# Heavy-vehicle floor jack: product brief

**What and who for**
- A wheeled hydraulic floor jack for workshops that service trucks, buses and farm machines.
- One mechanic steers it under an axle, lifts, and sets the load on stands.
- It runs on shop air, but must still lift by hand where there is none.

**Lifting**
- Rating: 10 short tons (89 kN), even if the axle sits on the saddle's edge.
- The lowered saddle passes under 195 mm. Raised, it carries the load at 610 mm or more.
- Saddle within 3 degrees of level throughout.
- Empty, it rises the first 150 mm in 15 foot strokes or fewer, with both hands free to steer.
- Hand effort at the rated load: 500 N at most.
- It refuses loads above 125% of the rating.
- The operator controls the descent.

**Size and handling**
- Chassis up to 1,500 mm long, handle and hose not counted, and 550 mm wide.
- Mass up to 160 kg.
- The handle locks upright and in at least one lower position, and stands a 400 N pull at the grips while locked.

**Surroundings**
- Hard, level floors with water, road salt and grit.
- Shop air at about 8 bar, through a 1/4 NPT inlet on the handle. Hoses get tugged: allow 100 N on the coupling.
- About ten lifts a day, nearly all by air.

**Business**
- 400 a year.
- Factory cost: €1,500 or less.
- We are a steel fabricator with a small machine shop. Tooling that serves only this product may cost €5,000 in all.

# The design

## What the load does

The rating is 89 kN, and the worst case is all of it on the saddle's rim. The jack must also fit under 195 mm and then lift at least 415 mm. These two decide the layout.

## 415 mm of lift from under 195 mm

| Choice | Options | Result |
|---|---|---|
| Lifting | Upright ram under the saddle | About 160 mm is left for it, so 415 mm needs three stages or more. Loses |
| | Long arm with a lying ram | One stage, long chassis. Chosen |
| Ram mounting | Fixed cylinder | The crank pin's height varies by 56 mm, so it needs a guided crosshead. Loses |
| | Cylinder swinging on two pins | No crosshead, but the pumps swing too. Chosen |
| Bore | 70 mm | 77 MPa, above the 70 MPa of catalogue seals. Loses |
| | 80 mm | 59 MPa. Chosen |
| Air drive | Our own air motor | Development and special tooling against the cost aim. Loses |
| | Bought air-driven oil pump | Chosen |

The arm is a bell crank: 434 mm from pivot to saddle pin, 146 mm to the crank pin. Lowered, the load acts 420 mm from the pivot and the ram 126 mm. The ram force is 89 × 420 / 126.4 = 296 kN, and 296 kN / 5,027 mm² = 59 MPa. This is the highest pressure of the lift.

The ram travels 192 mm. Saddle height over the lugs runs from 176 mm to 687 mm, where a spill hole ends the lift.

## Load on the saddle's edge

Two links below the arm make a parallelogram with it, so the saddle stays level. A load on a lug at the front, 90 mm off centre, is held by the links at a lever of only 36 mm when lowered: 89 × 90 / 36.1 = 222 kN, or 111 kN each.

- **Links:** 15 × 52 mm. At 434 mm between pins a 15 mm link buckles at 161 kN; a 12 mm one would at 82 kN.
- **Arm cheeks:** two, 15 mm thick. Just ahead of the arm's top plate they are 98 mm deep. Bending and pull there add up to (89 kN × 119 mm + 222 kN × 34 mm) / 48,000 mm³ + 222 kN / 2,940 mm² = 450 MPa. S355 would yield, and thicker S355 would cost mass. I use wear steel of 450 HB.

## Three pumps on a swinging block

One steel valve block carries the cylinder, the reservoir round it and all three pumps. It has 1 mm of room at each side plate.

**Hand.** The plunger is 12 mm. Its force is 113 mm² × 58.8 MPa = 6,650 N, plus 800 N of return spring. With a 60 mm lever and grips at 1,166 mm, the hand needs 383 N before friction. A 14 mm plunger would need 507 N.

**Foot.** A stroke of the hand plunger lifts 4 mm, too little for the approach. The foot gets a 25 mm plunger with a 45.7 mm stroke: 22 cm³, or 4.5 mm of ram. The first 150 mm take 48 mm of ram, so 11 strokes.

**Air.** The bought pump is screwed to the block and feeds the cylinder through its own check valves.

As the block swings, the resting pedal is pressed about 4 mm into its pump. Against the load's pressure that would take 51 MPa × 491 mm² = 25 kN. A bypass valve on this pump opens at 44 bar instead. It has a second spring like the overload valve's: about 220 N holds a 2 mm seat to 70 MPa, and an 8 mm seat to 4.4 MPa.

## Locking and letting down

A sprung rod beside the handle drops into a plate with three notches. A 400 N pull gives 466 Nm, or 8.8 kN at the rod's end. The 12 mm alloy rod sees about 350 MPa where it leaves the handle's flange. The cross hole for its spring's pin, 14 mm further up, is worse: 45 Nm on 83 mm³ is 540 MPa, so the rod is tempered 42CrMo4.

A knob at the top turns a needle valve through a universal joint. The joint's centre lies on the handle's pivot with the jack lowered. A nut stops the needle after three turns.

## Pieces and how they are made

At 400 a year, €5,000 buys one casting pattern but no press or forging dies. The structure is therefore cut plate and bar, welded.

| Pieces | Material | Process | What it asks of the shape |
|---|---|---|---|
| Side plates, arm cheeks, links, lock plate | Wear steel 450 HB | Laser cut; main pivots bored | Where welded: preheat, and bores finished after it |
| Arm top plate, post sides, gussets, lugs | S355 | Laser cut, welded | Room for torch and bead |
| Cover | DC01, 2 mm | Laser cut, folded | Reliefs at the bends |
| Saddle | 42CrMo4 | Sand cast, turned, quenched and tempered | 2 degrees of draft |
| Shafts and pins | 42CrMo4 | Turned or bright bar, most ground | Grooves for circlips or set screws |
| Rollers | C45 | Turned | Bush seat bored in the first chucking |
| Valve block | 42CrMo4 | Milled, bored, drilled | Straight passages with plugged ends |
| Cylinder | 42CrMo4 thick tube | Threaded, drilled, honed | Thread reliefs, seal lead-in |
| Ram rod | 42CrMo4 | Ground, hard chromed | Pin holes 0.1 mm over size |
| Plungers | 42CrMo4 | Hardened, ground | Tapered tips |
| Knob | Aluminium 6061-T6 | Turned, milled | Lobes that suit a cutter |
| Springs | Spring steel | Coiled | Closed ends or hooks |

**Bought:** air pump, air valve and coupler, castors, universal joint, cam follower, composite bushes, seals, balls, grips and fasteners.

## Order of assembly

1. Weld and paint the frame, arm, saddle post and handle.
2. Fit axle, rollers and front tie bar to the frame.
3. Lower in the arm with post, saddle, links and return springs; push in its shaft.
4. Build the power unit on the bench, slide it in from the rear and pin it.
5. Fit the castors, pin the ram and hook up the springs.
6. Fit the pedal, then the handle with lock plate and rear tie bar, then stop bar, release rod and knob.
7. Fit the cover, and test at the rated load.

## Check against the brief

| Target | Verdict |
|---|---|
| 89 kN, also on the edge | **Missed** with the arm up: a load on the saddle's rim, 30 degrees behind its side, puts about 89 × 406 / 1,044 × 274 / 352 = 27 kN on one castor, rated 20 kN, when both wheels have swung 20 mm away from that side. Castors rated 3,500 kg are needed, which only just hold 125% there (27 × 1.25 = 34 kN); they may add mass, and whether they can swivel clear of the side plates within the 550 mm width has to be checked. By hand sums, with the load on the front edge, the arm holds at 450 MPa (yield about 1,100, less beside the welds), and its front pin at 130 kN × 16 mm / 4,170 mm³ = 500 MPa (yield 750). At ten lifts a day, fatigue at the front end of the top plate's weld has to be worked out. A load on the side also twists the arm, and between side and front this adds to the bending: to be worked out, then tested |
| Under 195 mm; load at 610 mm | Met: 176 mm over the lugs; 679 mm on the saddle's face |
| Level within 3 degrees | Met without load: pin play gives 1.3 degrees, the saddle's end float 0.4. The links' give under a load at the saddle's front and the arm's twist under one on its side need a sum before the test |
| 150 mm in 15 foot strokes | Met: 11 |
| Hand effort 500 N | To be tested: 383 N, estimated 450 N with friction |
| No lift above 125% | **Missed** over most of the lift |
| Controlled descent | To be tested, with the flow valve named below |
| 1,500 × 550 mm | Met with the present castors: 1,360 × 492 mm; about 1,420 mm long with the pedal pressed |
| 160 kg | **Missed**: estimated 165.5 kg. Side plates of 10 mm instead of 12 would save about 7.6 kg (974 cm³), but their strength has to be worked out first. That leaves 2.1 kg for the stronger castors and the added valves; whatever they need beyond it must come off elsewhere |
| Handle lock, 400 N | Met: 13, 40.5 and 68 degrees from upright; rod about 540 MPa at its weakest section, where it yields at 900 |
| 8 bar air, 1/4 NPT | Inlet met; air lift to be tested |
| 100 N on the coupling | Lug met at 50 MPa of the 355 at which S355 yields; the bought valve to be tested |
| Water, salt, grit | To be tested; the chromed rod has a wiper |
| €1,500 | Not costed. Welded plate, one pattern and the bought air pump serve it |
| €5,000 tooling | Not costed; one casting pattern |

Weak spots, all still open:

- **Overload.** The valve limits pressure, not load. At 70 MPa the ram gives 352 kN; near the top its lever is 95 mm against the load's 163 mm, so it could lift 205 kN. That also overloads the 2,000 kg castors. The relief must follow the arm, down to 38 MPa near the top (111 kN × 163 / 95 / 5,027 mm²), for both hand and air pump and ahead of the valves that hold the load. The air pump's are out of reach inside it, so the block needs one more behind that pump; how the arm sets the relief, and where both fit, has to be worked out. None of the changes named here and in the table is in the model that follows, and the relief, the flow valve, the castors, the mass and the pump lever's neck hold up its release.
- **Descent.** There is no fixed restrictor, because one small enough for the full load would let the empty arm down too slowly. I estimate 0.05 m/s at a quarter turn and 0.5 m/s wide open at rated load, so the knob must be opened slowly. A pressure-compensated flow valve, clear of the foot pump's suction, must cap the loaded speed however far the knob is turned; its setting and its place in the block have to be worked out, and the setting tried with the empty arm.
- **Hand pumping.** A full lift takes about 150 strokes. The pump lever's neck is estimated at 80,000 strokes at rated load, and the pump spring at 100,000. The spring is a wear part, but the neck is not, and its strokes are only about 530 full lifts. The neck must be made wider, unless the buyer, who has yet to be asked, expects fewer lifts by hand.

design.py (build123d, millimetres) builds the pieces and their assembly, and ends with product, the parts list, where each made piece names the folder of its shop programs. Its other words: bodies: what moves as one, the first standing still; joins: how the copies of a body hold; joints: a tree, each at 0 in the pose drawn; after: joints that move first; stops: copies that meet at the end of a range; loops: pins that close a linkage; followers: pushed along until they touch; rolls: how it runs on the floor; springs: their two ends; cables: drawn only; order: each copy with the way it comes from, and how far; show: about six seconds of the product at work; along: threaded on before the wire is fixed; carries: the load of its use; yearly: how many are made in a year; spec: the ratings, loads, sizes and flows of such a product; turn: leaves its place by turning. Part 1 of 3:

FILE: design.py
from math import acos, atan2, cos, degrees, dist, hypot, radians, sin, sqrt, tan

from build123d import *


# Pairs are (y, z) in side view, from the floor under the front axle; *_X is a face's distance from the middle.
PLAY = 0.1  # off every pin and shaft
GAP = 0.5  # end float between neighbours
SLIP = 0.4  # on cut holes that only pass or locate a piece
POINT = tan(radians(31))  # length of a drill's point, per radius

# Frame
INNER_X, PLATE_T = 90, 12
OUTER_X = INNER_X + PLATE_T
NOSE_Y, TAIL_Y, DECK_Z = -42, 1302, 250
PLATE_CORNERS = [(NOSE_Y, 23, 12), (TAIL_Y, 44, 20), (TAIL_Y, DECK_Z, 55), (478, DECK_Z, 30), (200, 156, 250), (NOSE_Y, 117, 25)]  # y, z, radius
SHAFT_D, BOSS_D, BOSS_L, SET_SCREW = 40, 56, 20, 8
RING_D, RING_T, KEEPER_H = 50, 5, 2  # inner rings, and the grooves in which set screws keep the pivots
TIE_D, TIE_THREAD, TIE_TAPPED, TIE_DRILLED, FRONT_TIE, REAR_TIE = 22, 12, 22, 26, (362, 52), (1284, 122)
ROLLER_D, ROLLER_W, ROLLER_X, RECESS_D, RECESS_H, BUSH_D, BUSH_L = 116, 82, 111, 100, 11.5, 44, 40
AXLE, AXLE_L, WASHER_T = (0, ROLLER_D / 2), 394, 6
WASHER_X = ROLLER_X + ROLLER_W - RECESS_H + GAP
CASTOR_X, CASTOR_Y, CASTOR_H, CASTOR_D, CASTOR_W, TRAIL = 176, 1044, 143, 90, 46, 20
SHELF_W, SHELF_L, SHELF_T, SHELF_Y, GUSSET_H, GUSSET_TIP = 144, 120, 15, 960, 50, 14
COVER_T, COVER_Y, COVER_END, COVER_LIP, COVER_R, RELIEF = 2, 568, 1160, 25, 2, 3
COVER_X, LIP_Y, LIP_END = INNER_X - GAP, 640, 1105
COVER_BOLT, COVER_BOLT_D = (879, 236), 8
COVER_SCREW, COVER_SCREW_X, BAR_YS, BAR_W, BAR_T = 6, 77, (611, 1135), 30, 10

# Lift arm, links and saddle
PIVOT, TIP, LINK_ROOT = (528, 210), (108, 100), (472, 158)
LINK_TIP = (TIP[0] + LINK_ROOT[0] - PIVOT[0], TIP[1] + LINK_ROOT[1] - PIVOT[1])
CRANK_R, CRANK_LEAN, CRANK_EYE_R, CRANK_PIN_D, CRANK_BUSH_D = 146, 32, 40, 50, 55
CHEEK_X, CHEEK_T, EYE_R, TIP_R, HUB_D = 47, 15, 38, 35, 60
NIPPLE_D, NIPPLE_ANGLE, GREASE_D = 6, 60, 4  # nipples grease the main pivot and the block pins
ARM_X = CHEEK_X + CHEEK_T
ARM_SLOPE, ARM_PLATE_L, ARM_PLATE_T = 19, 305, 6
BELLY, WINDOW_D = [(152, 66), (230, 48), (FRONT_TIE[0], FRONT_TIE[1] + TIE_D / 2 + 7)], 48  # pliers reach the link studs through the window
LINK_T, LINK_W, LINK_PIN_D, LINK_TUBE_D, LINK_RING_D, LINK_RING_T, TIP_PIN_D = 15, 52, 30, 50, 60, 6, 35  # for the rated load on one lug
LINK_X, LINK_L, STUD_HEAD_D = INNER_X - LINK_RING_T - GAP - LINK_T, dist(LINK_ROOT, LINK_TIP), 35
POST_X, POST_T, POST_Z, POST_FRONT_T, POST_FRONT_H, POST_FOOT = 46, 15, 134, 6, 62, 20
SADDLE_Z = POST_Z + POST_T
SADDLE_D, SADDLE_T, DISH_D, DISH_H = 192, 19, 76, 2
STEM_D, STEM_THREAD, STEM_PITCH, NUT_D, NUT_H, NUT_HOLE = 46, 40, 1.5, 58, 14, 5
STEM_L = POST_T + GAP + NUT_H
LUGS, LUG_H, LUG_W, LUG_L, SADDLE_TURN, DRAFT = 6, 8, 11, 40, 20, 2
ANCHOR, ANCHOR_D, SPRING_X, SPRING_WIRE, HOOK_D, HOOK_END = (919, 122), 10, 79, 2.5, 12, 88

# Power unit. It swings on two pins to follow the crank; its sizes run from the middle of the block's front face
RAM_L, TILT, STROKE = 480, 2, 192  # lowered, from the block pins to the crank pin
BLOCK_X, BLOCK_L, BLOCK_TOP, BLOCK_BOTTOM, BLOCK_PIN_Y, BLOCK_PIN_X, SPIGOT_L, FLOOR = INNER_X - 1, 75, 72, -70, 45, 56, 12, 15
BORE, CYLINDER_D, PISTON_L, GLAND_L, GLAND_THREAD, PITCH, FOOT_THREAD = 80, 100, 56, 24, 84, 2, 30
GLAND_Z = PISTON_L + STROKE + GLAND_L
CYLINDER_L, VENTS, SPILL_D = GLAND_Z - 1, 4, 1.5
SHELL_D, SHELL_BORE, SHELL_SEAT, GLAND_SPIGOT, GLAND_FLANGE, SPANNER_R, SPANNER_D = 136, 130, 131, 10, 8, 52, 8
SPIGOT_D, SHELL_GROOVE_D, SEAT_H, CORD = SHELL_SEAT - 0.3, 126.2, 2.3, 3
SHELL_L = GLAND_Z - FLOOR + GLAND_SPIGOT
FILLER_D, FILLER_L, FILLER_THREAD, FILLER_Z = 24, 18, 16, 45 - SHELL_L / 2
CUP_D, CUP_Z, CUP_H, GUIDE_D, GUIDE_Z, GUIDE_H, ROD_Z = 70, 5, 7, 75, 19, 15, 30
ROD_D, ROD_RING_D, ROD_RING_Z, ROD_SEAL_D, ROD_SEAL_Z, WIPER_Z = 40, 45, -21, 50, -2, 11
EYE_W, EYE_H, EYE_L, SOCKET_Z, ROD_PIN_Z, ROD_PIN_D, ROD_PIN_L = 2 * CHEEK_X - 2, 70, 100, 40, 13, 10, 60
ROD_PIN_HOLE = ROD_PIN_D + 0.1  # in the rod, where the chrome takes 0.04 of it: H12 as plated
ROD_L = RAM_L - (BLOCK_PIN_Y - FLOOR) - ROD_Z - SOCKET_Z
PUMP_AT, PLUNGER_D, PLUNGER_L, HEAD_D, HEAD_T, PLUNGER_PLAY = (-38, 30), 12, 98, 46, 8, 0.04  # the handle's pump
BARREL_L, BARREL_NOSE, BARREL_THREAD, BARREL_AF, BARREL_RING, BARREL_PITCH = 64, 18, 20, 27, 1.5, 1.5
BARREL_LIP, BARREL_GROOVE_H, BARREL_GROOVE_W = 5, 2.2, 4
FAST_AT, FAST_D, FAST_L, FAST_HEAD_D, FAST_HEAD_T = (40, 36), 25, 80, 50, 6  # the pedal's pump: 15 of lift a stroke
FAST_BARREL_L, FAST_NOSE, FAST_THREAD, FAST_AF, FAST_RING, FAST_POCKET, FAST_FEED_D = 26, 16, 30, 36, 2, 52, 6
RELEASE_SLOPE, RELEASE_D, SPOT_D, SPOT_S, SEAL_D, SEAL_S, SEAT_S, SEAT_D = 34, 10, 20, 149, 8, 183, 201, 4  # *_S: from the handle's pivot
RELEASE_THREAD, RELEASE_PITCH, THREAD_L, RELEASE_TURNS, NEEDLE_ANGLE, NEEDLE_L = 12, 1, 12, 3, 15, 4
RETAINER_THREAD, RETAINER_NOSE, RETAINER_AF, RETAINER_L, RETAINER_BORE = 15, 8, 17, 22, 10.2  # the release nut
THREAD_S = SPOT_S + RETAINER_NOSE + RELEASE_TURNS * RELEASE_PITCH
OIL_D, OIL_R, CHECK_Y, POCKET, GALLERY_Z, PLUG_RECESS, PLUG_RECESS_D = 5.5, 57.5, 30, 30, 51, 5, 14  # passages enter the reservoir at OIL_R
WAY_D, RISER_Z = 7, 12  # long passages take the tap drill of their M8 x 1 plugs; the risers meet the suction seats at RISER_Z
CHECKS = (CHECK_X, FEED_Z), (RETURN_X, FAST_FEED_Z) = (PUMP_AT[0], PUMP_AT[1] + 6), (4.5, 26)  # where each pump feeds its two balls
SMALL_BALL, SMALL_Z, LARGE_BALL, LARGE_Z, DELIVERY_Z, BALL_BORE, PLUG_BORE = 7, -4, 11, 6, 9.5, 8, 12.5  # *_Z: above the feed
RELIEF_Y, RELIEF_SEAT, RELIEF_DEPTH, RELIEF_SCREW_DEPTH, POPPET_L = 50, 2, 78, 20, 8
BYPASS_AT, BYPASS_DEPTH = (44, 45), 70  # the pedal pump's overload valve spills what the unit's swing presses out against the resting pedal
AIR_AT, AIR_W, AIR_L, AIR_D, TAIL_D, AIR_SCREWS = (52, -31), 72, 105, 6.5, 7, [(24, -4), (80, -58)]
SUCTION_Z, RETURN_Z = (-sqrt(OIL_R**2 - x**2) for x in (CHECK_X, RETURN_X))
AIR_PORTS = [(-CHECK_X, SUCTION_Z), (26, -21)]  # suction, delivery

# Handle; *_S is measured along it from its pivot
HINGE, LEAN, SWING, NOTCHES = (1228, 194), 13, 55, 3
HANDLE_L, TUBE_W, TUBE_T, TUBE_R, CAP_T = 1188, 40, 4, 6, 4
CROSS_S, CROSS_L, CROSS_D, CROSS_T, CROSS_HOLE, ROD_HOLE, GRIP_L, GRIP_D = 1166, 336, 20, 2.5, 20.2, 11, 110, 25
FLANGE_S, FLANGE_T, FLANGE_LEFT, FLANGE_FRONT, FLANGE_BACK = 60, 12, 82, 36, 30
TUBE_S, TUBE_X = FLANGE_S + FLANGE_T, TUBE_W / 2
LEG_X, LEG_T, LEG_R, LEVER_R, LEVER_LEAN, CAM_D, CAM_W, CAM_STUD_D, CAM_STUD_L, THROAT_R = 15, 15, 25, 60, 35, 32, 14, 12, 25, 10
HINGE_D, TRUNNION_D, COLLAR_D, COLLAR_X, COLLAR_SCREW_X = 20, 30, 38, 45.5, 38
STOP_D, STOP_R, STOP_ANGLE, STOP_PIN_D, STOP_PIN_LEAN = 25, 56, -24, 5, 30
LOCK_X, LOCK_V, LOCK_D, LOCK_S, LOCK_LIFT, LOCK_TRAVEL, LOCK_TOP, LOCK_BEND, LOCK_END = 52, -17, 12, 50, 10, 13, 1092, 24, 148
LOCK_R, LOCK_T, NOTCH_W, LOCK_GRIP_L, LOCK_GRIP_D = 59, 12, 13, 72, 18
GUIDE_S, GUIDE_T, GUIDE_R, CATCH_S, CATCH_T, PIN_D = 110, 8, 14, 1008, 12, 4
CATCH_W, CATCH_SEAT = 5, 1.5  # the catch pin's slot and seat
LUG_T, LUG_R, LUG_OUT, LUG_HOLE, VALVE_S = 6, 13, 22, 12.5, 984
HOSE_LUG_T, HOSE_LUG_R, GROMMET_D, HOSE_SS = 3, 15, 20, (200, 800)
KNOB_S, KNOB_D, KNOB_H, KNOB_HUB, KNOB_BORE, KNOB_PIN_Z, LOBES, SCALLOP_D, SCALLOP_R = 1212, 58, 22, 20, 15, 6, 6, 18, 33
YOKE_D, YOKE_L, YOKE_FLOOR, YOKE_PIN = 22, 31, 15, 23
PEDAL_X, PEDAL_W, PEDAL_T, PEDAL_Y, PEDAL_RISE, PEDAL_R, PEDAL_ARC = 31, 50, 10, 36, 86, 90, 80
PEDAL, PEDAL_HUB_R, PEDAL_WEB, PEDAL_CHEEK_T, TOE_R, TOE_LEAN, TOE_D, TOE_T = (1162, 208), 20, 45, 8, 73, 41, 24, 12

# Standard parts
CIRCLIPS = {  # DIN 471: groove, its width, thickness, lug, width
    20: (19, 1.3, 1.2, 4, 2.6), 30: (28.6, 1.6, 1.5, 5, 3.5), 35: (33, 1.6, 1.5, 5.6, 3.9), 40: (37.5, 1.85, 1.75, 6, 4.4), 50: (47, 2.15, 2, 6.9, 5.1)}
PLUGS = {8: (1, 8, 12, 4), 14: (1.5, 12, 19, 6), 16: (1.5, 12, 21, 8)}  # DIN 908: pitch, length, collar, socket
UP, DOWN = (Align.CENTER, Align.CENTER, Align.MIN), (Align.CENTER, Align.CENTER, Align.MAX)


def polar(centre, r, angle):
    return centre[0] + r * cos(radians(angle)), centre[1] + r * sin(radians(angle))


def arm_angle(travel):
    """Between crank pin and block pins, seen from the main pivot, once the piston has travelled so far."""
    span = dist(PIVOT, BLOCK_PIN)
    return degrees(acos((CRANK_R**2 + span**2 - (RAM_L + travel)**2) / (2 * CRANK_R * span)))


def in_block(point):
    """A point of the side view, in the valve block's own y and z."""
    dy, dz = point[0] - BLOCK_PIN[0], point[1] - BLOCK_PIN[1]
    return polar((BLOCK_PIN_Y, 0), hypot(dy, dz), degrees(atan2(dz, dy)) - TILT)


def reach(pivot, r, lean, d):
    """How far behind the valve block a lever's round end meets its plunger."""
    return in_block(polar(pivot, r, lean - 90))[0] - d / 2 - BLOCK_L


CRANK = polar(PIVOT, CRANK_R, CRANK_LEAN - 90)
BLOCK_PIN = polar(CRANK, RAM_L, TILT)
LIFT = arm_angle(STROKE) - arm_angle(0)  # the saddle rises from 176 to 687, where the spill hole opens; the piston lands at 692
ARM_TOP = polar(PIVOT, EYE_R, 90 + ARM_SLOPE)
SPRING_L = dist(ANCHOR, CRANK) + (ANCHOR_D + HOOK_D) / 2 + SPRING_WIRE
LEVER, TOE = polar((0, 0), LEVER_R, LEVER_LEAN - 90), polar((0, 0), TOE_R, TOE_LEAN - 90)
THROAT = (LEVER[0] - CAM_D / 2 + 3, -LEG_R)  # fork leg and lock plate pass behind the plunger's head here
STOP, STOP_PIN_X = polar(HINGE, STOP_R, STOP_ANGLE), INNER_X - GAP - STOP_PIN_D / 2
COLLAR = (HINGE[0] - PEDAL[0], HINGE[1] - PEDAL[1])  # from the pedal's pivot; it stops the pedal both ways
PEDAL_SWING = degrees(acos((PEDAL_Y + (PEDAL_T + COLLAR_D + SLIP) / 2) / hypot(*COLLAR)) - atan2(COLLAR[1], COLLAR[0]))
HEAD_Z, FAST_HEAD_Z = reach(HINGE, LEVER_R, LEVER_LEAN, CAM_D), reach(PEDAL, TOE_R, TOE_LEAN, TOE_D)
PUMP_STROKE = HEAD_Z - reach(HINGE, LEVER_R, LEVER_LEAN - SWING, CAM_D)
FAST_STROKE = FAST_HEAD_Z - reach(PEDAL, TOE_R, TOE_LEAN - PEDAL_SWING, TOE_D)
SPILL_Z, VENT_Z = STROKE + CUP_Z, CYLINDER_L - GLAND_L - 3
RELEASE_WAY = Vector(0, -cos(radians(RELEASE_SLOPE)), -sin(radians(RELEASE_SLOPE)))
CONE_S = SEAT_S + (SEAL_D - SEAT_D) / 2 * POINT
SMALL_BALL_Z = SMALL_Z - (BALL_BORE - OIL_D) / 2 * POINT + sqrt(SMALL_BALL**2 - OIL_D**2) / 2
LARGE_BALL_Z = LARGE_Z - (PLUG_BORE - BALL_BORE) / 2 * POINT + sqrt(LARGE_BALL**2 - BALL_BORE**2) / 2
CHECK_SPRING_Z, PLUG_Z = LARGE_BALL_Z + sqrt(LARGE_BALL**2 - 7.6**2) / 2, BLOCK_TOP + 1.5 - PLUGS[14][1]
POPPET_DEPTH = RELIEF_DEPTH + (PLUG_BORE - RELIEF_SEAT) / 2 * POINT
LOCK_SPRING_S = TUBE_S + PIN_D + 2.5
LOCK_PIN_SS = (TUBE_S + PIN_D / 2, CATCH_S + CATCH_T - CATCH_SEAT - LOCK_LIFT + PIN_D / 2, CATCH_S - LOCK_TRAVEL - PIN_D / 2)  # spring seat, catch, stop
SPRINGS = {  # wire, outside, active coils, free, fitted
    "Return spring": (SPRING_WIRE, 18, 105, 295, SPRING_L),
    "Pump spring": (5.5, 48, 8.5, 148, HEAD_Z - HEAD_T),  # it lifts the handle from the bottom of its stroke
    "Pedal spring": (3.5, 50, 4.5, 102, FAST_HEAD_Z - FAST_HEAD_T),
    "Lock spring": (1.4, 17, 6, 45, GUIDE_S - LOCK_SPRING_S),
    "Check spring": (0.6, 8.8, 5, 18, PLUG_Z - FEED_Z - CHECK_SPRING_Z),
    "Pedal check spring": (0.6, 8.8, 8, 30, PLUG_Z - FAST_FEED_Z - CHECK_SPRING_Z),
    "Overload spring": (2.2, 12, 16, 67, POPPET_DEPTH - POPPET_L - RELIEF_SCREW_DEPTH),  # its screw is set so that it opens at 700 bar; on the bypass ball it opens at 44
}

# The valve block's holes: mouth, way in, thread (size, pitch, depth), drills (diameter, depth)
RELEASE_MOUTH = Vector(0, *in_block(HINGE)) + RELEASE_WAY * SPOT_S
RELEASE_SEAT = RELEASE_MOUTH + RELEASE_WAY * (THREAD_S - SPOT_S)  # where the screw's own thread starts
FORE, AFT, SINK, TOP, LEFT, RIGHT = (0, -1, 0), (0, 1, 0), (0, 0, -1), (0, 0, 1), (-1, 0, 0), (1, 0, 0)
PORTS = {
    "pump": ((PUMP_AT[0], BLOCK_L, PUMP_AT[1]), FORE, (BARREL_THREAD, BARREL_PITCH, 19.5), [(18.5, POCKET)]),
    "pump feed": ((CHECK_X, BLOCK_L - POCKET, FEED_Z), FORE, None, [(4, BLOCK_L - POCKET - CHECK_Y)]),  # from the top of the pocket, so the pump clears itself of air
    "pedal pump": ((FAST_AT[0], BLOCK_L, FAST_AT[1]), FORE, (FAST_THREAD, BARREL_PITCH, 17), [(28.5, 21), (FAST_D + 1, FAST_POCKET)]),
    "pedal feed": ((BLOCK_X, CHECK_Y, FAST_FEED_Z), LEFT, (8, 1, 11), [(WAY_D, BLOCK_X - FAST_AT[0]), (FAST_FEED_D, BLOCK_X - RETURN_X)]),
    **{f"check valves {n}": ((x, CHECK_Y, BLOCK_TOP), SINK, (14, 1.5, 15),
                             [(PLUG_BORE, BLOCK_TOP - z - LARGE_Z), (BALL_BORE, BLOCK_TOP - z - SMALL_Z), (OIL_D, BLOCK_TOP - RISER_Z + 1)])
       for n, (x, z) in enumerate(CHECKS, 1)},
    "gallery": ((PLUG_RECESS - BLOCK_X, CHECK_Y, GALLERY_Z), RIGHT, (8, 1, 10), [(WAY_D, BLOCK_X - PLUG_RECESS + RETURN_X)]),  # over both delivery balls
    "delivery": ((RETURN_X, FLOOR, FAST_FEED_Z + DELIVERY_Z), AFT, None, [(4, CHECK_Y - FLOOR)]),
    "suction": ((CHECK_X, -SPIGOT_L, SUCTION_Z), AFT, None, [(OIL_D, SPIGOT_L + RELIEF_Y - 4)]),  # it also drains the overload valve
    "overload": ((CHECK_X, RELIEF_Y, BLOCK_BOTTOM), TOP, (14, 1.5, 24), [(PLUG_BORE, RELIEF_DEPTH), (RELIEF_SEAT, RELIEF_DEPTH + 15)]),  # from the pump, ahead of the ball that holds the load
    "release nut": (tuple(RELEASE_MOUTH), tuple(RELEASE_WAY), (RETAINER_THREAD, RELEASE_PITCH, RETAINER_NOSE + 1.5), [(RETAINER_THREAD - RELEASE_PITCH, THREAD_S - SPOT_S)]),
    "release": (tuple(RELEASE_SEAT), tuple(RELEASE_WAY), (RELEASE_THREAD, RELEASE_PITCH, THREAD_L + 2), [(11, THREAD_L + 4), (SEAL_D, SEAT_S - THREAD_S), (SEAT_D, 56)]),
    "riser": ((CHECK_X, CHECK_Y, BLOCK_BOTTOM), TOP, (8, 1, 9), [(WAY_D, RISER_Z - BLOCK_BOTTOM)]),  # it feeds the handle's pump
    "drain": ((RETURN_X, CHECK_Y, BLOCK_BOTTOM), TOP, (8, 1, 9), [(WAY_D, RISER_Z - BLOCK_BOTTOM)]),  # it passes the release screw and feeds the pedal's pump
    "return": ((RETURN_X, -SPIGOT_L, RETURN_Z), AFT, None, [(7, SPIGOT_L + CHECK_Y)]),
    "air suction": ((AIR_PORTS[0][0], BLOCK_L, AIR_PORTS[0][1]), FORE, None, [(AIR_D, BLOCK_L / 2 + 8)]),
    "air feed": ((AIR_PORTS[0][0], -SPIGOT_L, AIR_PORTS[0][1]), AFT, None, [(7, BLOCK_L / 2 + 8)]),
    "air delivery": ((AIR_PORTS[1][0], BLOCK_L, AIR_PORTS[1][1]), FORE, None, [(AIR_D, BLOCK_L - FLOOR + 1)]),
    **{f"air screw {n}": ((x, BLOCK_L, z), FORE, (8, 1.25, 18), [(6.8, 22)]) for n, (x, z) in enumerate(AIR_SCREWS)},
    "bypass": ((*BYPASS_AT, BLOCK_BOTTOM), TOP, (14, 1.5, 15), [(PLUG_BORE, BYPASS_DEPTH), (BALL_BORE, FAST_FEED_Z + 2 - BLOCK_BOTTOM)]),  # it drains into the air pump's suction
}

PLATE_BORES = [(AXLE, SHAFT_D), (PIVOT, SHAFT_D), (BLOCK_PIN, SHAFT_D), (LINK_ROOT, LINK_PIN_D)]
PLATE_REAMED = [(HINGE, HINGE_D), (PEDAL, HINGE_D)]
PLATE_TAPPED = [(COVER_BOLT, COVER_BOLT_D), (ANCHOR, ANCHOR_D)]


def turned(*corners):
    """A solid about z, from the corners of its half section as (diameter, z)."""
    with BuildPart() as part:
        with BuildSketch(Plane.XZ):
            Polygon([(d / 2, z) for d, z in corners], align=None)
        revolve(axis=Axis.Z)
    return part.part


def sleeve(outside, bore, length, edge=0):
    with BuildPart() as part:
        Cylinder(outside / 2, length, align=UP)
        if edge:
            chamfer(part.edges().filter_by(GeomType.CIRCLE), edge)
        Cylinder(bore / 2, length, align=UP, mode=Mode.SUBTRACT)
    return part.part


def discs(*circles, mode=Mode.ADD):
    """Circles in the open sketch, as (centre, diameter)."""
    for centre, d in circles:
        with Locations(centre):
            Circle(d / 2, mode=mode)

def holes(*circles):
    discs(*circles, mode=Mode.SUBTRACT)


def cross_hole(d, z, along="x"):
    with Locations((0, 0, z)):
        Cylinder(d / 2, 400, rotation=(0, 90, 0) if along == "x" else (90, 0, 0), mode=Mode.SUBTRACT)


def drilled(mouth, way, d, depth):
    """A drilled hole in the open part, with the drill's point; drills over 25 leave a flat floor."""
    with Locations(Plane(mouth, z_dir=way)):
        Cylinder(d / 2, depth, align=UP, mode=Mode.SUBTRACT)
        if d <= 25:
            with Locations((0, 0, depth)):
                Cone(d / 2, 0, d / 2 * POINT, align=UP, mode=Mode.SUBTRACT)


def tapped(mouth, way, d, depth):
    with Locations(Plane(mouth, z_dir=way)):
        Cylinder(d / 2, depth, align=UP, mode=Mode.SUBTRACT)


def clip_groove(d, z):
    """The corners of a DIN 471 groove that starts at z."""
    root, width = CIRCLIPS[d][:2]
    return [(d - PLAY, z), (root, z), (root, z + width), (d - PLAY, z + width)]


def keeper_groove(d, z):
    """The corners of the groove about z in which a set screw stands."""
    near, far = z - (SET_SCREW + 1) / 2, z + (SET_SCREW + 1) / 2
    return [(d - PLAY, near), (d - 2 * KEEPER_H, near), (d - 2 * KEEPER_H, far), (d - PLAY, far)]


def pin_end(d, z):
    return [(d, z - 1), (d - 2, z), (0, z)]


def double_ended(*half):
    """A turned piece that is the same on both sides of z = 0."""
    return turned(*half, *[(d, -z) for d, z in reversed(half)])


def headed_pin(d, head_d, head_h, groove, length):
    """The head stands above z = 0; groove and length are measured down from there."""
    shank = [(d - PLAY, 0), *groove, *pin_end(d - PLAY, length)]
    return turned(*[(across, -z) for across, z in reversed(shank)], (head_d, 0), *pin_end(head_d, head_h))


# ---------------------------------------------------------------- Frame; flat pieces are drawn in side view


def make_side_plate():
    with BuildPart() as part:
        with BuildSketch() as outline:
            Polygon([corner[:2] for corner in PLATE_CORNERS], align=None)
            for y, z, r in PLATE_CORNERS:
                fillet(outline.vertices().sort_by_distance((y, z, 0))[0], r)
            holes(*PLATE_BORES, *PLATE_REAMED, *PLATE_TAPPED, (FRONT_TIE, TIE_THREAD + 1), (REAR_TIE, TIE_THREAD + 1), (STOP, STOP_D + SLIP))
        extrude(amount=PLATE_T)
    return part.part


def make_boss():
    with BuildPart() as part:
        add(sleeve(BOSS_D, SHAFT_D, BOSS_L, 1))
        tapped((0, 0, BOSS_L / 2), (1, 0, 0), SET_SCREW, BOSS_D)
    return part.part


def make_axle_ring():
    return sleeve(RING_D, SHAFT_D + SLIP, RING_T)


def make_link_ring():
    """It lengthens the link stud's seat in the side plate"""
    return sleeve(LINK_RING_D, LINK_PIN_D, LINK_RING_T)


def make_castor_shelf():
    with BuildPart() as part:
        with BuildSketch() as outline:
            Rectangle(SHELF_W, SHELF_L, align=Align.MIN)
            fillet(outline.vertices().group_by(Axis.X)[-1], 8)
            holes(((CASTOR_X - OUTER_X, CASTOR_Y - SHELF_Y), 17))
        extrude(amount=SHELF_T)
    return part.part


def make_castor_gusset():
    with BuildPart() as part:
        with BuildSketch():
            Polygon((0, 0), (0, -GUSSET_H), (SHELF_W - 30, -GUSSET_TIP - 12), (SHELF_W - 10, 0), align=None)
        extrude(amount=PLATE_T)
    return part.part


def make_tie_bar():
    with BuildPart() as part:
        Cylinder(TIE_D / 2, 2 * INNER_X)
        for s in (-1, 1):
            drilled((0, 0, s * INNER_X), (0, 0, -s), 10.2, TIE_DRILLED)
            tapped((0, 0, s * INNER_X), (0, 0, -s), TIE_THREAD, TIE_TAPPED)
    return part.part


def make_cover_bar():
    with BuildPart() as part:
        Box(2 * INNER_X, BAR_W, BAR_T, align=DOWN)
        with GridLocations(2 * COVER_SCREW_X, 0, 2, 1):
            Hole(COVER_SCREW / 2)
    return part.part


def make_cover():
    """Its top face lies at z = 0."""
    with BuildPart() as part:
        with BuildSketch(Plane.XZ.offset(-LIP_Y)):
            RectangleRounded(2 * COVER_X, 2 * COVER_LIP, COVER_R + COVER_T, align=(Align.CENTER, Align.MAX))
            offset(amount=-COVER_T, mode=Mode.SUBTRACT)
            Rectangle(2 * COVER_X, COVER_LIP, align=(Align.CENTER, Align.MAX), mode=Mode.INTERSECT)
        extrude(amount=LIP_Y - LIP_END)
        with BuildSketch():
            for y0, y1, bend in ((COVER_Y, LIP_Y, LIP_Y), (LIP_END, COVER_END, LIP_END)):
                with Locations((0, (y0 + y1) / 2)):
                    Rectangle(2 * COVER_X, y1 - y0)
                with Locations((-COVER_X, bend), (COVER_X, bend)):
                    Rectangle(2 * (COVER_R + COVER_T + 2), 2 * RELIEF, mode=Mode.SUBTRACT)
            holes(*[((s * COVER_SCREW_X, y), COVER_SCREW + 0.6) for s in (-1, 1) for y in BAR_YS])
        extrude(amount=-COVER_T)
        with Locations((0, COVER_BOLT[0], 0)):
            cross_hole(COVER_BOLT_D + 1, COVER_BOLT[1] - DECK_Z)
    return part.part


def make_axle():
    return double_ended(*clip_groove(SHAFT_D, WASHER_X + WASHER_T), *pin_end(SHAFT_D - PLAY, AXLE_L / 2))


def make_roller():
    with BuildPart() as part:
        add(sleeve(ROLLER_D, BUSH_D, ROLLER_W, 2))
        with Locations((0, 0, RECESS_H / 2), (0, 0, ROLLER_W - RECESS_H / 2)):
            Cylinder(RECESS_D / 2, RECESS_H, mode=Mode.SUBTRACT)
        chamfer(part.edges().filter_by(GeomType.CIRCLE).sort_by(SortBy.RADIUS)[:2], 1)  # lead-in for the bush
    return part.part


# ---------------------------------------------------------------- Lift arm, links and saddle


def make_arm_cheek():
    with BuildPart() as part:
        with BuildSketch():
            Polygon(polar(TIP, TIP_R, -90), *BELLY, polar(CRANK, CRANK_EYE_R, -90), polar(CRANK, CRANK_EYE_R, CRANK_LEAN), polar(PIVOT, EYE_R, CRANK_LEAN),
                    ARM_TOP, polar(ARM_TOP, -ARM_PLATE_L, ARM_SLOPE), polar(TIP, TIP_R, 90), align=None)
            discs((TIP, 2 * TIP_R), (PIVOT, 2 * EYE_R), (CRANK, 2 * CRANK_EYE_R))
            holes((TIP, TIP_PIN_D), (PIVOT, HUB_D + SLIP), (CRANK, CRANK_PIN_D), (LINK_ROOT, WINDOW_D))
        extrude(amount=CHEEK_T)
    return part.part


def make_arm_plate():
    with BuildPart() as part:
        Box(2 * ARM_X, ARM_PLATE_L, ARM_PLATE_T, align=(Align.CENTER, Align.MAX, Align.MIN))
    return part.part


def make_arm_hub():
    with BuildPart() as part:
        add(sleeve(HUB_D, SHAFT_D, 2 * (INNER_X - GAP), 1))
        tapped((0, 0, INNER_X - GAP), (1, 0, 0), NIPPLE_D, HUB_D)
    return part.part


def make_pivot_shaft():
    return double_ended(*keeper_groove(SHAFT_D, OUTER_X + BOSS_L / 2), *pin_end(SHAFT_D - PLAY, OUTER_X + BOSS_L))


def make_crank_pin():
    """Its ends carry the return springs' hooks"""
    shoulder = ARM_X + 5.5
    return double_ended(*clip_groove(CRANK_PIN_D, ARM_X + GAP), *pin_end(CRANK_PIN_D - PLAY, shoulder)[:2], (HOOK_D, shoulder), *pin_end(HOOK_D, HOOK_END))


def make_tip_pin():
    return double_ended(*clip_groove(TIP_PIN_D, ARM_X + GAP), *pin_end(TIP_PIN_D - PLAY, ARM_X + 5))


def make_link():
    with BuildPart() as part:
        with BuildSketch():
            SlotCenterToCenter(LINK_L, LINK_W)
            holes(((-LINK_L / 2, 0), LINK_PIN_D), ((LINK_L / 2, 0), LINK_PIN_D))
        extrude(amount=LINK_T)
    return part.part


def make_link_stud():
    grip = OUTER_X - LINK_X + GAP
    return headed_pin(LINK_PIN_D, STUD_HEAD_D, 3, clip_groove(LINK_PIN_D, grip), grip + 4.5)


def make_link_pin():
    return double_ended(*clip_groove(LINK_PIN_D, LINK_X + LINK_T + GAP), *pin_end(LINK_PIN_D - PLAY, INNER_X - 1))


def make_link_tube():
    return sleeve(LINK_TUBE_D, LINK_PIN_D, 2 * (LINK_X - GAP), 0.5)


def make_post_side():
    front, back = TIP[0] - POST_X, TIP[0] + POST_X
    with BuildPart() as part:
        with BuildSketch():
            Polygon((front, POST_Z), (front, POST_FOOT), (front + 18, POST_FOOT), (back, 60), (back, POST_Z), align=None)
            holes((TIP, TIP_PIN_D), (LINK_TIP, LINK_TUBE_D + SLIP))
        extrude(amount=POST_T)
    return part.part


def make_post_top():
    with BuildPart() as part:
        Box(2 * POST_X, 2 * POST_X, POST_T, align=UP)
        Hole((STEM_D + SLIP) / 2)
    return part.part


def make_post_front():
    with BuildPart() as part:
        Box(2 * (POST_X - POST_T), POST_FRONT_H, POST_FRONT_T, align=(Align.CENTER, Align.MAX, Align.MAX))
    return part.part


def make_saddle():
    """A steel casting; its turned underside bears on the post at z = 0."""
    top, lean = SADDLE_T + LUG_H, 2 * tan(radians(DRAFT))
    rim = [(SADDLE_D - 4, 0), (SADDLE_D, 2), (SADDLE_D - lean * (top - 3), top - 1), (SADDLE_D - 4, top), (SADDLE_D - 2 * LUG_W + 2, top), (SADDLE_D - 2 * LUG_W - 2, SADDLE_T)]
    shoulder, root = POST_T + GAP, STEM_THREAD - 1.6 * STEM_PITCH
    stem = [(STEM_D - PLAY, 0), (STEM_D - PLAY, shoulder), (root, shoulder), (root, shoulder + 3), (STEM_THREAD, shoulder + 3), *pin_end(STEM_THREAD, STEM_L)]
    with BuildPart() as part:
        with BuildSketch(Plane.XY.offset(SADDLE_T)):
            with PolarLocations(SADDLE_D / 2, LUGS):
                Rectangle(3 * LUG_W, LUG_L)
        extrude(amount=LUG_H, taper=4 * DRAFT)
        with Locations((0, 0, SADDLE_T)):
            Cylinder(SADDLE_D, SADDLE_T + STEM_L, align=DOWN)
        add(turned(*[(d, -z) for d, z in reversed(stem)], *rim, (DISH_D, SADDLE_T), (DISH_D - 2 * DISH_H, SADDLE_T - DISH_H), (0, SADDLE_T - DISH_H)),
            mode=Mode.INTERSECT)
        roots = part.faces().filter_by(Plane.XY).filter_by_position(Axis.Z, SADDLE_T - 0.1, SADDLE_T + 0.1)[0].outer_wire().edges()
        fillet([edge for edge in roots if edge.geom_type == GeomType.LINE or edge.radius < SADDLE_D / 2 - LUG_W], 2.5)
    return part.part


def make_saddle_nut():
    """M40 x 1.5, tight on the stem's shoulder, so the saddle swivels but cannot tip"""
    with BuildPart() as part:
        add(sleeve(NUT_D, STEM_THREAD, NUT_H, 0.5))
        for s in (-1, 1):  # for a pin spanner
            drilled((s * (NUT_D + STEM_THREAD) / 4, 0, 0), TOP, NUT_HOLE, NUT_HOLE)
    return part.part


# ---------------------------------------------------------------- Power unit


def make_valve_block():
    with BuildPart() as part:
        with Locations((0, 0, BLOCK_BOTTOM)):
            Box(2 * BLOCK_X, BLOCK_L, BLOCK_TOP - BLOCK_BOTTOM, align=(Align.CENTER, Align.MIN, Align.MIN))
        with Locations(Plane.XZ):
            add(turned((0, 0), (SPIGOT_D, 0), (SPIGOT_D, 4), (SHELL_GROOVE_D, 4), (SHELL_GROOVE_D, 8), (SPIGOT_D, 8),
                       (SPIGOT_D, SPIGOT_L - 1), (SPIGOT_D - 2, SPIGOT_L), (0, SPIGOT_L)))
            add(turned((0, -FLOOR), (CYLINDER_D + 1, -FLOOR), (CYLINDER_D + 1, 5 - FLOOR), (CYLINDER_D, 5 - FLOOR),
                       (CYLINDER_D, SPIGOT_L), (0, SPIGOT_L)), mode=Mode.SUBTRACT)
        tapped(RELEASE_MOUTH, -RELEASE_WAY, SPOT_D, 20)  # spot faces
        tapped(PORTS["gallery"][0], LEFT, PLUG_RECESS_D, PLUG_RECESS)
        for s in (-1, 1):
            drilled((s * BLOCK_X, BLOCK_PIN_Y, 0), (-s, 0, 0), SHAFT_D, BLOCK_X - BLOCK_PIN_X + 1)
        for mouth, way, thread, drills in PORTS.values():
            for d, depth in drills:
                drilled(mouth, way, d, depth)
            if thread:
                tapped(mouth, way, thread[0], thread[2])
    return part.part


def make_block_pin():
    """z is measured from the middle of the jack; a nipple in its end greases the block's socket."""
    d, end, middle = SHAFT_D - PLAY, OUTER_X + BOSS_L, (BLOCK_X + BLOCK_PIN_X) / 2
    with BuildPart() as part:
        add(turned((0, BLOCK_PIN_X), (d - 2, BLOCK_PIN_X), (d, BLOCK_PIN_X + 1), *keeper_groove(SHAFT_D, OUTER_X + BOSS_L / 2), *pin_end(d, end)))
        drilled((0, 0, end), SINK, NIPPLE_D - 1, end - middle + 2)
        tapped((0, 0, end), SINK, NIPPLE_D, 8)
        tapped((0, 0, middle), LEFT, GREASE_D, SHAFT_D)
    return part.part


def make_cylinder():
    """M100 x 2 into the block at z = 0, on an O-ring; M84 x 2 for the gland nut."""
    top, thread = CYLINDER_L, CYLINDER_L - GLAND_L + PITCH
    with BuildPart() as part:
        add(turned((BORE, SEAT_H), (BORE + 8, SEAT_H), (BORE + 8, 0), (CYLINDER_D - 3, 0), (CYLINDER_D, 1.5), (CYLINDER_D, top),
                   (GLAND_THREAD + 1, top), (GLAND_THREAD + 1, top - PITCH), (GLAND_THREAD, top - PITCH), (GLAND_THREAD, thread), (GLAND_THREAD + 1, thread),
                   (GLAND_THREAD + 1, thread - 6), (GLAND_THREAD - PITCH, thread - 6), (BORE, thread - 9)))
        for n in range(VENTS):  # they take a hook spanner, and let the reservoir's oil wet the bore
            tapped((0, 0, VENT_Z), (*polar((0, 0), 1, 360 * (n + 0.5) / VENTS), 0), SPANNER_D, CYLINDER_D)
        tapped((0, 0, SPILL_Z), RIGHT, SPILL_D, CYLINDER_D)  # the cup uncovers it just before the stroke ends
    return part.part


def make_reservoir():
    """Both ends are bored, with a lead-in, for the O-rings."""
    end = SHELL_L / 2
    with BuildPart() as part:
        add(double_ended((SHELL_BORE, end - SPIGOT_L - 1), (SHELL_SEAT, end - SPIGOT_L - 1), (SHELL_SEAT, end - 2), (SHELL_SEAT + 1.5, end), (SHELL_D, end)))
        tapped((0, 0, FILLER_Z), RIGHT, FILLER_D + 0.2, SHELL_D)
    return part.part


def make_filler_boss():
    """M16 x 1.5, over the reservoir's air space; the oil just covers the cylinder under it."""
    return sleeve(FILLER_D, FILLER_THREAD, FILLER_L)


def make_gland_nut():
    """It clamps the reservoir, and holds the rod's guide ring, seal and wiper."""
    top, bore = GLAND_SPIGOT + GLAND_FLANGE, ROD_D + SLIP
    with BuildPart() as part:
        add(turned((bore, -GLAND_L), (GLAND_THREAD - 3, -GLAND_L), (GLAND_THREAD, 1.5 - GLAND_L), (GLAND_THREAD, -2 * PITCH), (GLAND_THREAD - 3, -2 * PITCH),
                   (GLAND_THREAD - 3, 0), (SPIGOT_D - 2, 0), (SPIGOT_D, 1), (SPIGOT_D, 3), (SHELL_GROOVE_D, 3), (SHELL_GROOVE_D, 7), (SPIGOT_D, 7),
                   (SPIGOT_D, GLAND_SPIGOT), (SHELL_D, GLAND_SPIGOT), (SHELL_D, top - 1), (SHELL_D - 2, top), (bore, top)))
        for d, z, width in ((ROD_RING_D, ROD_RING_Z, GUIDE_H + 0.2), (ROD_SEAL_D, ROD_SEAL_Z, CUP_H + 1), (ROD_SEAL_D, WIPER_Z, top)):
            tapped((0, 0, z), TOP, d, width)
        for s in (-1, 1):  # for a pin spanner
            drilled((s * SPANNER_R, 0, top), SINK, SPANNER_D, SPANNER_D)
    return part.part


def make_piston():
    """It bottoms on a boss, which keeps the ports open."""
    land, cup_end, guide_end = BORE - 0.3, CUP_Z + CUP_H + 1, GUIDE_Z + GUIDE_H + 0.2
    with BuildPart() as part:
        add(turned((0, 0), (BORE / 2, 0), (BORE / 2, 1.5), (BORE - 4, 1.5), (BORE - 2, 2.5), (BORE - 2, CUP_Z), (CUP_D, CUP_Z), (CUP_D, cup_end), (land, cup_end), (land, GUIDE_Z),
                   (GUIDE_D, GUIDE_Z), (GUIDE_D, guide_end), (land, guide_end), (land, PISTON_L), (ROD_D, PISTON_L), (ROD_D, ROD_Z), (0, ROD_Z)))
        cross_hole(ROD_PIN_D, ROD_Z + ROD_PIN_Z, "y")
    return part.part


def make_ram_rod():
    """Its ends bear on the floors of their sockets, and have a lead-in for the seal."""
    end = ROD_L / 2
    with BuildPart() as part:
        add(double_ended((ROD_D - PLAY, end - 4), (ROD_D - 3, end), (0, end)))
        for s in (-1, 1):
            cross_hole(ROD_PIN_HOLE, s * (end - ROD_PIN_Z), "y")
    return part.part


def make_ram_block():
    with BuildPart() as part:
        with Locations((0, 0, EYE_H / 2)):
            Box(EYE_W, EYE_H, EYE_L, align=DOWN)
        cross_hole(CRANK_BUSH_D, 0)
        chamfer(part.edges().filter_by(GeomType.CIRCLE), 1)  # lead-in for the bushes
        tapped((0, 0, -SOCKET_Z), SINK, ROD_D, EYE_L)
        cross_hole(ROD_PIN_D, -SOCKET_Z - ROD_PIN_Z, "y")
    return part.part


def bushing(across, length, thread, pitch, nose, bore, groove=True):
    """A hexagon above z = 0 and a thread below; a pump barrel has a groove for its seal."""
    root = thread - 1.5 * pitch
    with BuildPart() as part:
        add(hexagon(across, 0, length))
        add(turned((0, -nose), (root - 0.2, -nose), (thread, 0.8 * pitch - nose), (thread, -2 * pitch), (root, -2 * pitch), (root, 0), (0, 0)))
        Hole(bore / 2)
        if groove:
            tapped((0, 0, length - BARREL_LIP), SINK, bore + 2 * BARREL_GROOVE_H, BARREL_GROOVE_W)
    return part.part

def make_pump_barrel():
    return bushing(BARREL_AF, BARREL_L, BARREL_THREAD, BARREL_PITCH, BARREL_NOSE, PLUNGER_D)

def make_pedal_barrel():
    return bushing(FAST_AF, FAST_BARREL_L, FAST_THREAD, BARREL_PITCH, FAST_NOSE, FAST_D)


def make_release_nut():
    """The release screw's thread meets its nose when the valve is fully open."""
    return bushing(RETAINER_AF, RETAINER_L, RETAINER_THREAD, RELEASE_PITCH, RETAINER_NOSE, RETAINER_BORE, groove=False)


def plunger(d, length, head_d, head_t):
    tip, fit = -head_t - length, d - PLUNGER_PLAY
    return turned((0, tip), (d - 1.5, tip), (fit, tip + 2), (fit, -head_t - 0.8), (d + 1.6, -head_t), (head_d, -head_t), *pin_end(head_d, 0))


def make_plunger():
    return plunger(PLUNGER_D, PLUNGER_L, HEAD_D, HEAD_T)


def make_pedal_plunger():
    return plunger(FAST_D, FAST_L, FAST_HEAD_D, FAST_HEAD_T)


def make_release_screw():
    """M12 x 1, with a slim needle that meters the descent; z is measured from the universal joint's centre."""
    land, taper, end = SEAL_D - PLAY, 2 * tan(radians(NEEDLE_ANGLE / 2)), THREAD_S + THREAD_L
    with BuildPart() as part:
        add(turned((0, YOKE_FLOOR), (RELEASE_D - 1, YOKE_FLOOR), (RELEASE_D, YOKE_FLOOR + 0.5), (RELEASE_D, THREAD_S), (RELEASE_THREAD, THREAD_S), (RELEASE_THREAD, end),
                   (land, end + 1), (land, SEAL_S), (5.2, SEAL_S), (5.2, SEAL_S + 2.4), (land, SEAL_S + 2.4), (land, SEAL_S + 5), (5, SEAL_S + 6),
                   (5, CONE_S - (5 - SEAT_D) / taper), (SEAT_D - NEEDLE_L * taper, CONE_S + NEEDLE_L), (0, CONE_S + NEEDLE_L)))
        cross_hole(PIN_D, YOKE_PIN)
    return part.part


def make_poppet():
    """Its cone meets the seat at z = 0."""
    slope = tan(radians(30))
    return turned((0, -1), (RELIEF_SEAT - 2 * slope, -1), (RELIEF_SEAT + 10 * slope, 5), (11.5, 5), (11.5, POPPET_L), (7.5, POPPET_L), (6.5, POPPET_L + 0.5), *pin_end(6.5, POPPET_L + 6))


def coil(name):
    wire, outside, _, _, fitted = SPRINGS[name]
    return sleeve(outside, outside - 2 * wire, fitted)


def make_return_spring():
    eye = SPRINGS["Return spring"][1] - 2 * SPRING_WIRE
    with BuildPart() as part:
        add(coil("Return spring"))
        for z in ((SPRING_WIRE + eye) / 2, SPRING_L - (SPRING_WIRE + eye) / 2):
            cross_hole(eye, z, "y")
    return part.part


def make_pump_spring():
    return coil("Pump spring")


def make_pedal_spring():
    return coil("Pedal spring")


def make_pedal_check_spring():
    return coil("Pedal check spring")


def make_check_spring():
    return coil("Check spring")


def make_overload_spring():
    return coil("Overload spring")


def make_lock_spring():
    return coil("Lock spring")


# ---------------------------------------------------------------- Handle and pedal; side views are about their pivots


def make_handle_tube():
    with BuildPart() as part:
        with BuildSketch(Plane.XY.offset(TUBE_S)):
            RectangleRounded(TUBE_W, TUBE_W, TUBE_R)
            offset(amount=-TUBE_T, mode=Mode.SUBTRACT)
        extrude(amount=HANDLE_L - CAP_T - TUBE_S)
        cross_hole(CROSS_HOLE, CROSS_S)
    return part.part


def make_handle_cap():
    with BuildPart() as part:
        with BuildSketch():
            RectangleRounded(TUBE_W, TUBE_W, TUBE_R)
            holes(((0, 0), RELEASE_D + SLIP))
        extrude(amount=CAP_T)
    return part.part


def make_crossbar():
    with BuildPart() as part:
        Cylinder(CROSS_D / 2, CROSS_L)
        Hole(CROSS_D / 2 - CROSS_T)
        cross_hole(ROD_HOLE, 0, "y")
    return part.part


def make_fork_flange():
    with BuildPart() as part:
        with BuildSketch():
            with Locations((-FLANGE_LEFT, -FLANGE_FRONT)):
                RectangleRounded(FLANGE_LEFT + LEG_X + LEG_T, FLANGE_FRONT + FLANGE_BACK, 3, align=Align.MIN)
            holes(((-LOCK_X, LOCK_V), LOCK_D + SLIP))
            SlotOverall(TUBE_W - 2 * TUBE_T - 1, RELEASE_D + 3, rotation=90, mode=Mode.SUBTRACT)  # the release rod swings with the power unit
        extrude(amount=FLANGE_T)
    return part.part


def leg(*foot):
    """A horn reaches past the stop bar at the bottom of the handle's swing."""
    top = polar((0, 0), FLANGE_S, 90 - LEAN)
    with BuildSketch(mode=Mode.PRIVATE) as outline:
        Polygon(polar((0, 0), LEG_R, 180 - LEAN), *foot, polar((0, 0), STOP_R + 4, STOP_ANGLE + SWING), polar(top, LEG_R, -LEAN), polar(top, LEG_R, 180 - LEAN), align=None)
        Circle(LEG_R)
        with BuildLine(mode=Mode.PRIVATE) as track:
            CenterArc((0, 0), STOP_R, STOP_ANGLE, SWING)
        SlotArc(track.edge(), STOP_D + SLIP, mode=Mode.SUBTRACT)
        holes(((0, 0), TRUNNION_D + SLIP))
    return outline.sketch


def make_fork_leg():
    """On the left; its lever carries the cam follower."""
    with BuildPart() as part:
        with BuildSketch() as outline:
            add(leg((0, -LEG_R), THROAT, polar(LEVER, 14, 180), polar(LEVER, 14, 0), polar((0, 0), STOP_R + 4, STOP_ANGLE)))
            fillet(outline.vertices().sort_by_distance((*THROAT, 0))[0], THROAT_R)
            discs((LEVER, 28))
            holes((LEVER, CAM_STUD_D))
        extrude(amount=LEG_T)
    return part.part


def make_fork_cheek():
    """On the right, where it leaves room for the pedal's pump."""
    with BuildPart() as part:
        extrude(leg(polar((0, 0), LEG_R, -45)), amount=LEG_T)
    return part.part


def make_trunnion():
    """z is measured from the middle of the jack; a set screw in its collar keeps the handle pin"""
    with BuildPart() as part:
        add(turned((HINGE_D, LEG_X), (TRUNNION_D, LEG_X), (TRUNNION_D, LEG_X + LEG_T), (COLLAR_D, LEG_X + LEG_T), (COLLAR_D, COLLAR_X),
                   (TRUNNION_D - 0.3, COLLAR_X), *pin_end(TRUNNION_D - 0.3, INNER_X - GAP)[:2], (HINGE_D, INNER_X - GAP)))
        tapped((0, 0, COLLAR_SCREW_X), LEFT, SET_SCREW, COLLAR_D)
    return part.part


def make_handle_pin():
    groove = OUTER_X + GAP - COLLAR_SCREW_X
    return headed_pin(HINGE_D, 28, 12, keeper_groove(HINGE_D, groove), groove + 10)


def make_stop_bar():
    """It ends flush with the side plates, kept by a pin inside each"""
    with BuildPart() as part:
        Cylinder(STOP_D / 2, 2 * OUTER_X)
        for s in (-1, 1):
            cross_hole(STOP_PIN_D, s * STOP_PIN_X)
    return part.part


def make_lock_plate():
    """Three notches take the lock rod, and the rear tie bar takes their torque"""
    tie, stop, eye = (REAR_TIE[0] - HINGE[0], REAR_TIE[1] - HINGE[1]), polar((0, 0), STOP_R, STOP_ANGLE), TIE_D / 2 + 7
    with BuildPart() as part:
        with BuildSketch():
            Circle(LOCK_R)
            Polygon((-LEG_R, 0), (2 * LOCK_R, 0), (-LEG_R - 10, 2 * LOCK_R), align=None, mode=Mode.INTERSECT)
            Polygon((0, 0), (0, -LEG_R), THROAT, polar(tie, eye, 200), polar(tie, eye, 0), polar(stop, STOP_D / 2 + 8, 0), (LOCK_R, 0), align=None)
            discs(((0, 0), 2 * LEG_R), (tie, 2 * eye), (stop, STOP_D + 16))
            holes(((0, 0), TRUNNION_D + PLAY), (tie, TIE_D + SLIP), (stop, STOP_D + 2))
            for n in range(NOTCHES):
                with Locations(Rot(Z=-LEAN - n * SWING / (NOTCHES - 1)) * Pos(LOCK_V, LOCK_S - 1)):
                    Rectangle(NOTCH_W, LOCK_R, align=(Align.CENTER, Align.MIN), mode=Mode.SUBTRACT)
        extrude(amount=LOCK_T)
    return part.part


def guide(thickness):
    eye = (-LOCK_X, LOCK_V)
    with BuildPart() as part:
        with BuildSketch():
            Polygon((-TUBE_X, -15), (-TUBE_X, 12), polar(eye, GUIDE_R, 115), polar(eye, GUIDE_R, -62), align=None)
            discs((eye, 2 * GUIDE_R))
            holes((eye, LOCK_D + 0.6))
        extrude(amount=thickness)
    return part.part


def make_rod_guide():
    return guide(GUIDE_T)


def make_catch_guide():
    """The lock rod's catch pin stays in the slot until the rod is lifted; a quarter turn either way drops it into the seat."""
    with BuildPart() as part:
        add(guide(CATCH_T))
        with Locations((-LOCK_X, LOCK_V, CATCH_T)):
            Box(2 * GUIDE_R, CATCH_W, CATCH_T, align=(Align.MAX, Align.CENTER, Align.MAX), mode=Mode.SUBTRACT)
            Box(CATCH_W, 4 * GUIDE_R, CATCH_SEAT, align=DOWN, mode=Mode.SUBTRACT)
    return part.part


def make_lock_rod():
    with BuildPart() as part:
        with BuildLine(Plane.XZ) as path:
            FilletPolyline((0, LOCK_S), (0, LOCK_TOP), (LOCK_X - LOCK_END, LOCK_TOP), radius=LOCK_BEND)
        with BuildSketch(Plane.XY.offset(LOCK_S)):
            Circle(LOCK_D / 2)
        sweep(path=path.line)
        for s, along in zip(LOCK_PIN_SS, "yxy"):
            cross_hole(PIN_D, s, along)
    return part.part


def make_release_rod():
    with BuildPart() as part:
        with Locations((0, 0, YOKE_FLOOR)):
            Cylinder(RELEASE_D / 2, KNOB_S + KNOB_BORE - 1 - YOKE_FLOOR, align=UP)
        cross_hole(PIN_D, YOKE_PIN)
        cross_hole(PIN_D, KNOB_S + KNOB_PIN_Z)
    return part.part


def make_knob():
    with BuildPart() as part:
        add(turned((0, 0), (KNOB_HUB, 0), (KNOB_HUB, 10), (KNOB_D, 15), (KNOB_D, KNOB_H - 3), (KNOB_D - 10, KNOB_H), (0, KNOB_H)))
        with PolarLocations(SCALLOP_R, LOBES):
            Hole(SCALLOP_D / 2)
        drilled((0, 0, 0), (0, 0, 1), RELEASE_D + PLAY, KNOB_BORE)
        cross_hole(PIN_D, KNOB_PIN_Z)
    return part.part


def lug(r, bore, thickness):
    with BuildPart() as part:
        with BuildSketch():
            Rectangle(LUG_OUT, 2 * r, align=(Align.MAX, Align.CENTER))
            Circle(r)
            holes(((0, 0), bore))
        extrude(amount=thickness)
    return part.part


def make_valve_lug():
    return lug(LUG_R, LUG_HOLE, LUG_T)


def make_hose_lug():
    """Two lead the hose down the back of the tube."""
    return lug(HOSE_LUG_R, GROMMET_D, HOSE_LUG_T)
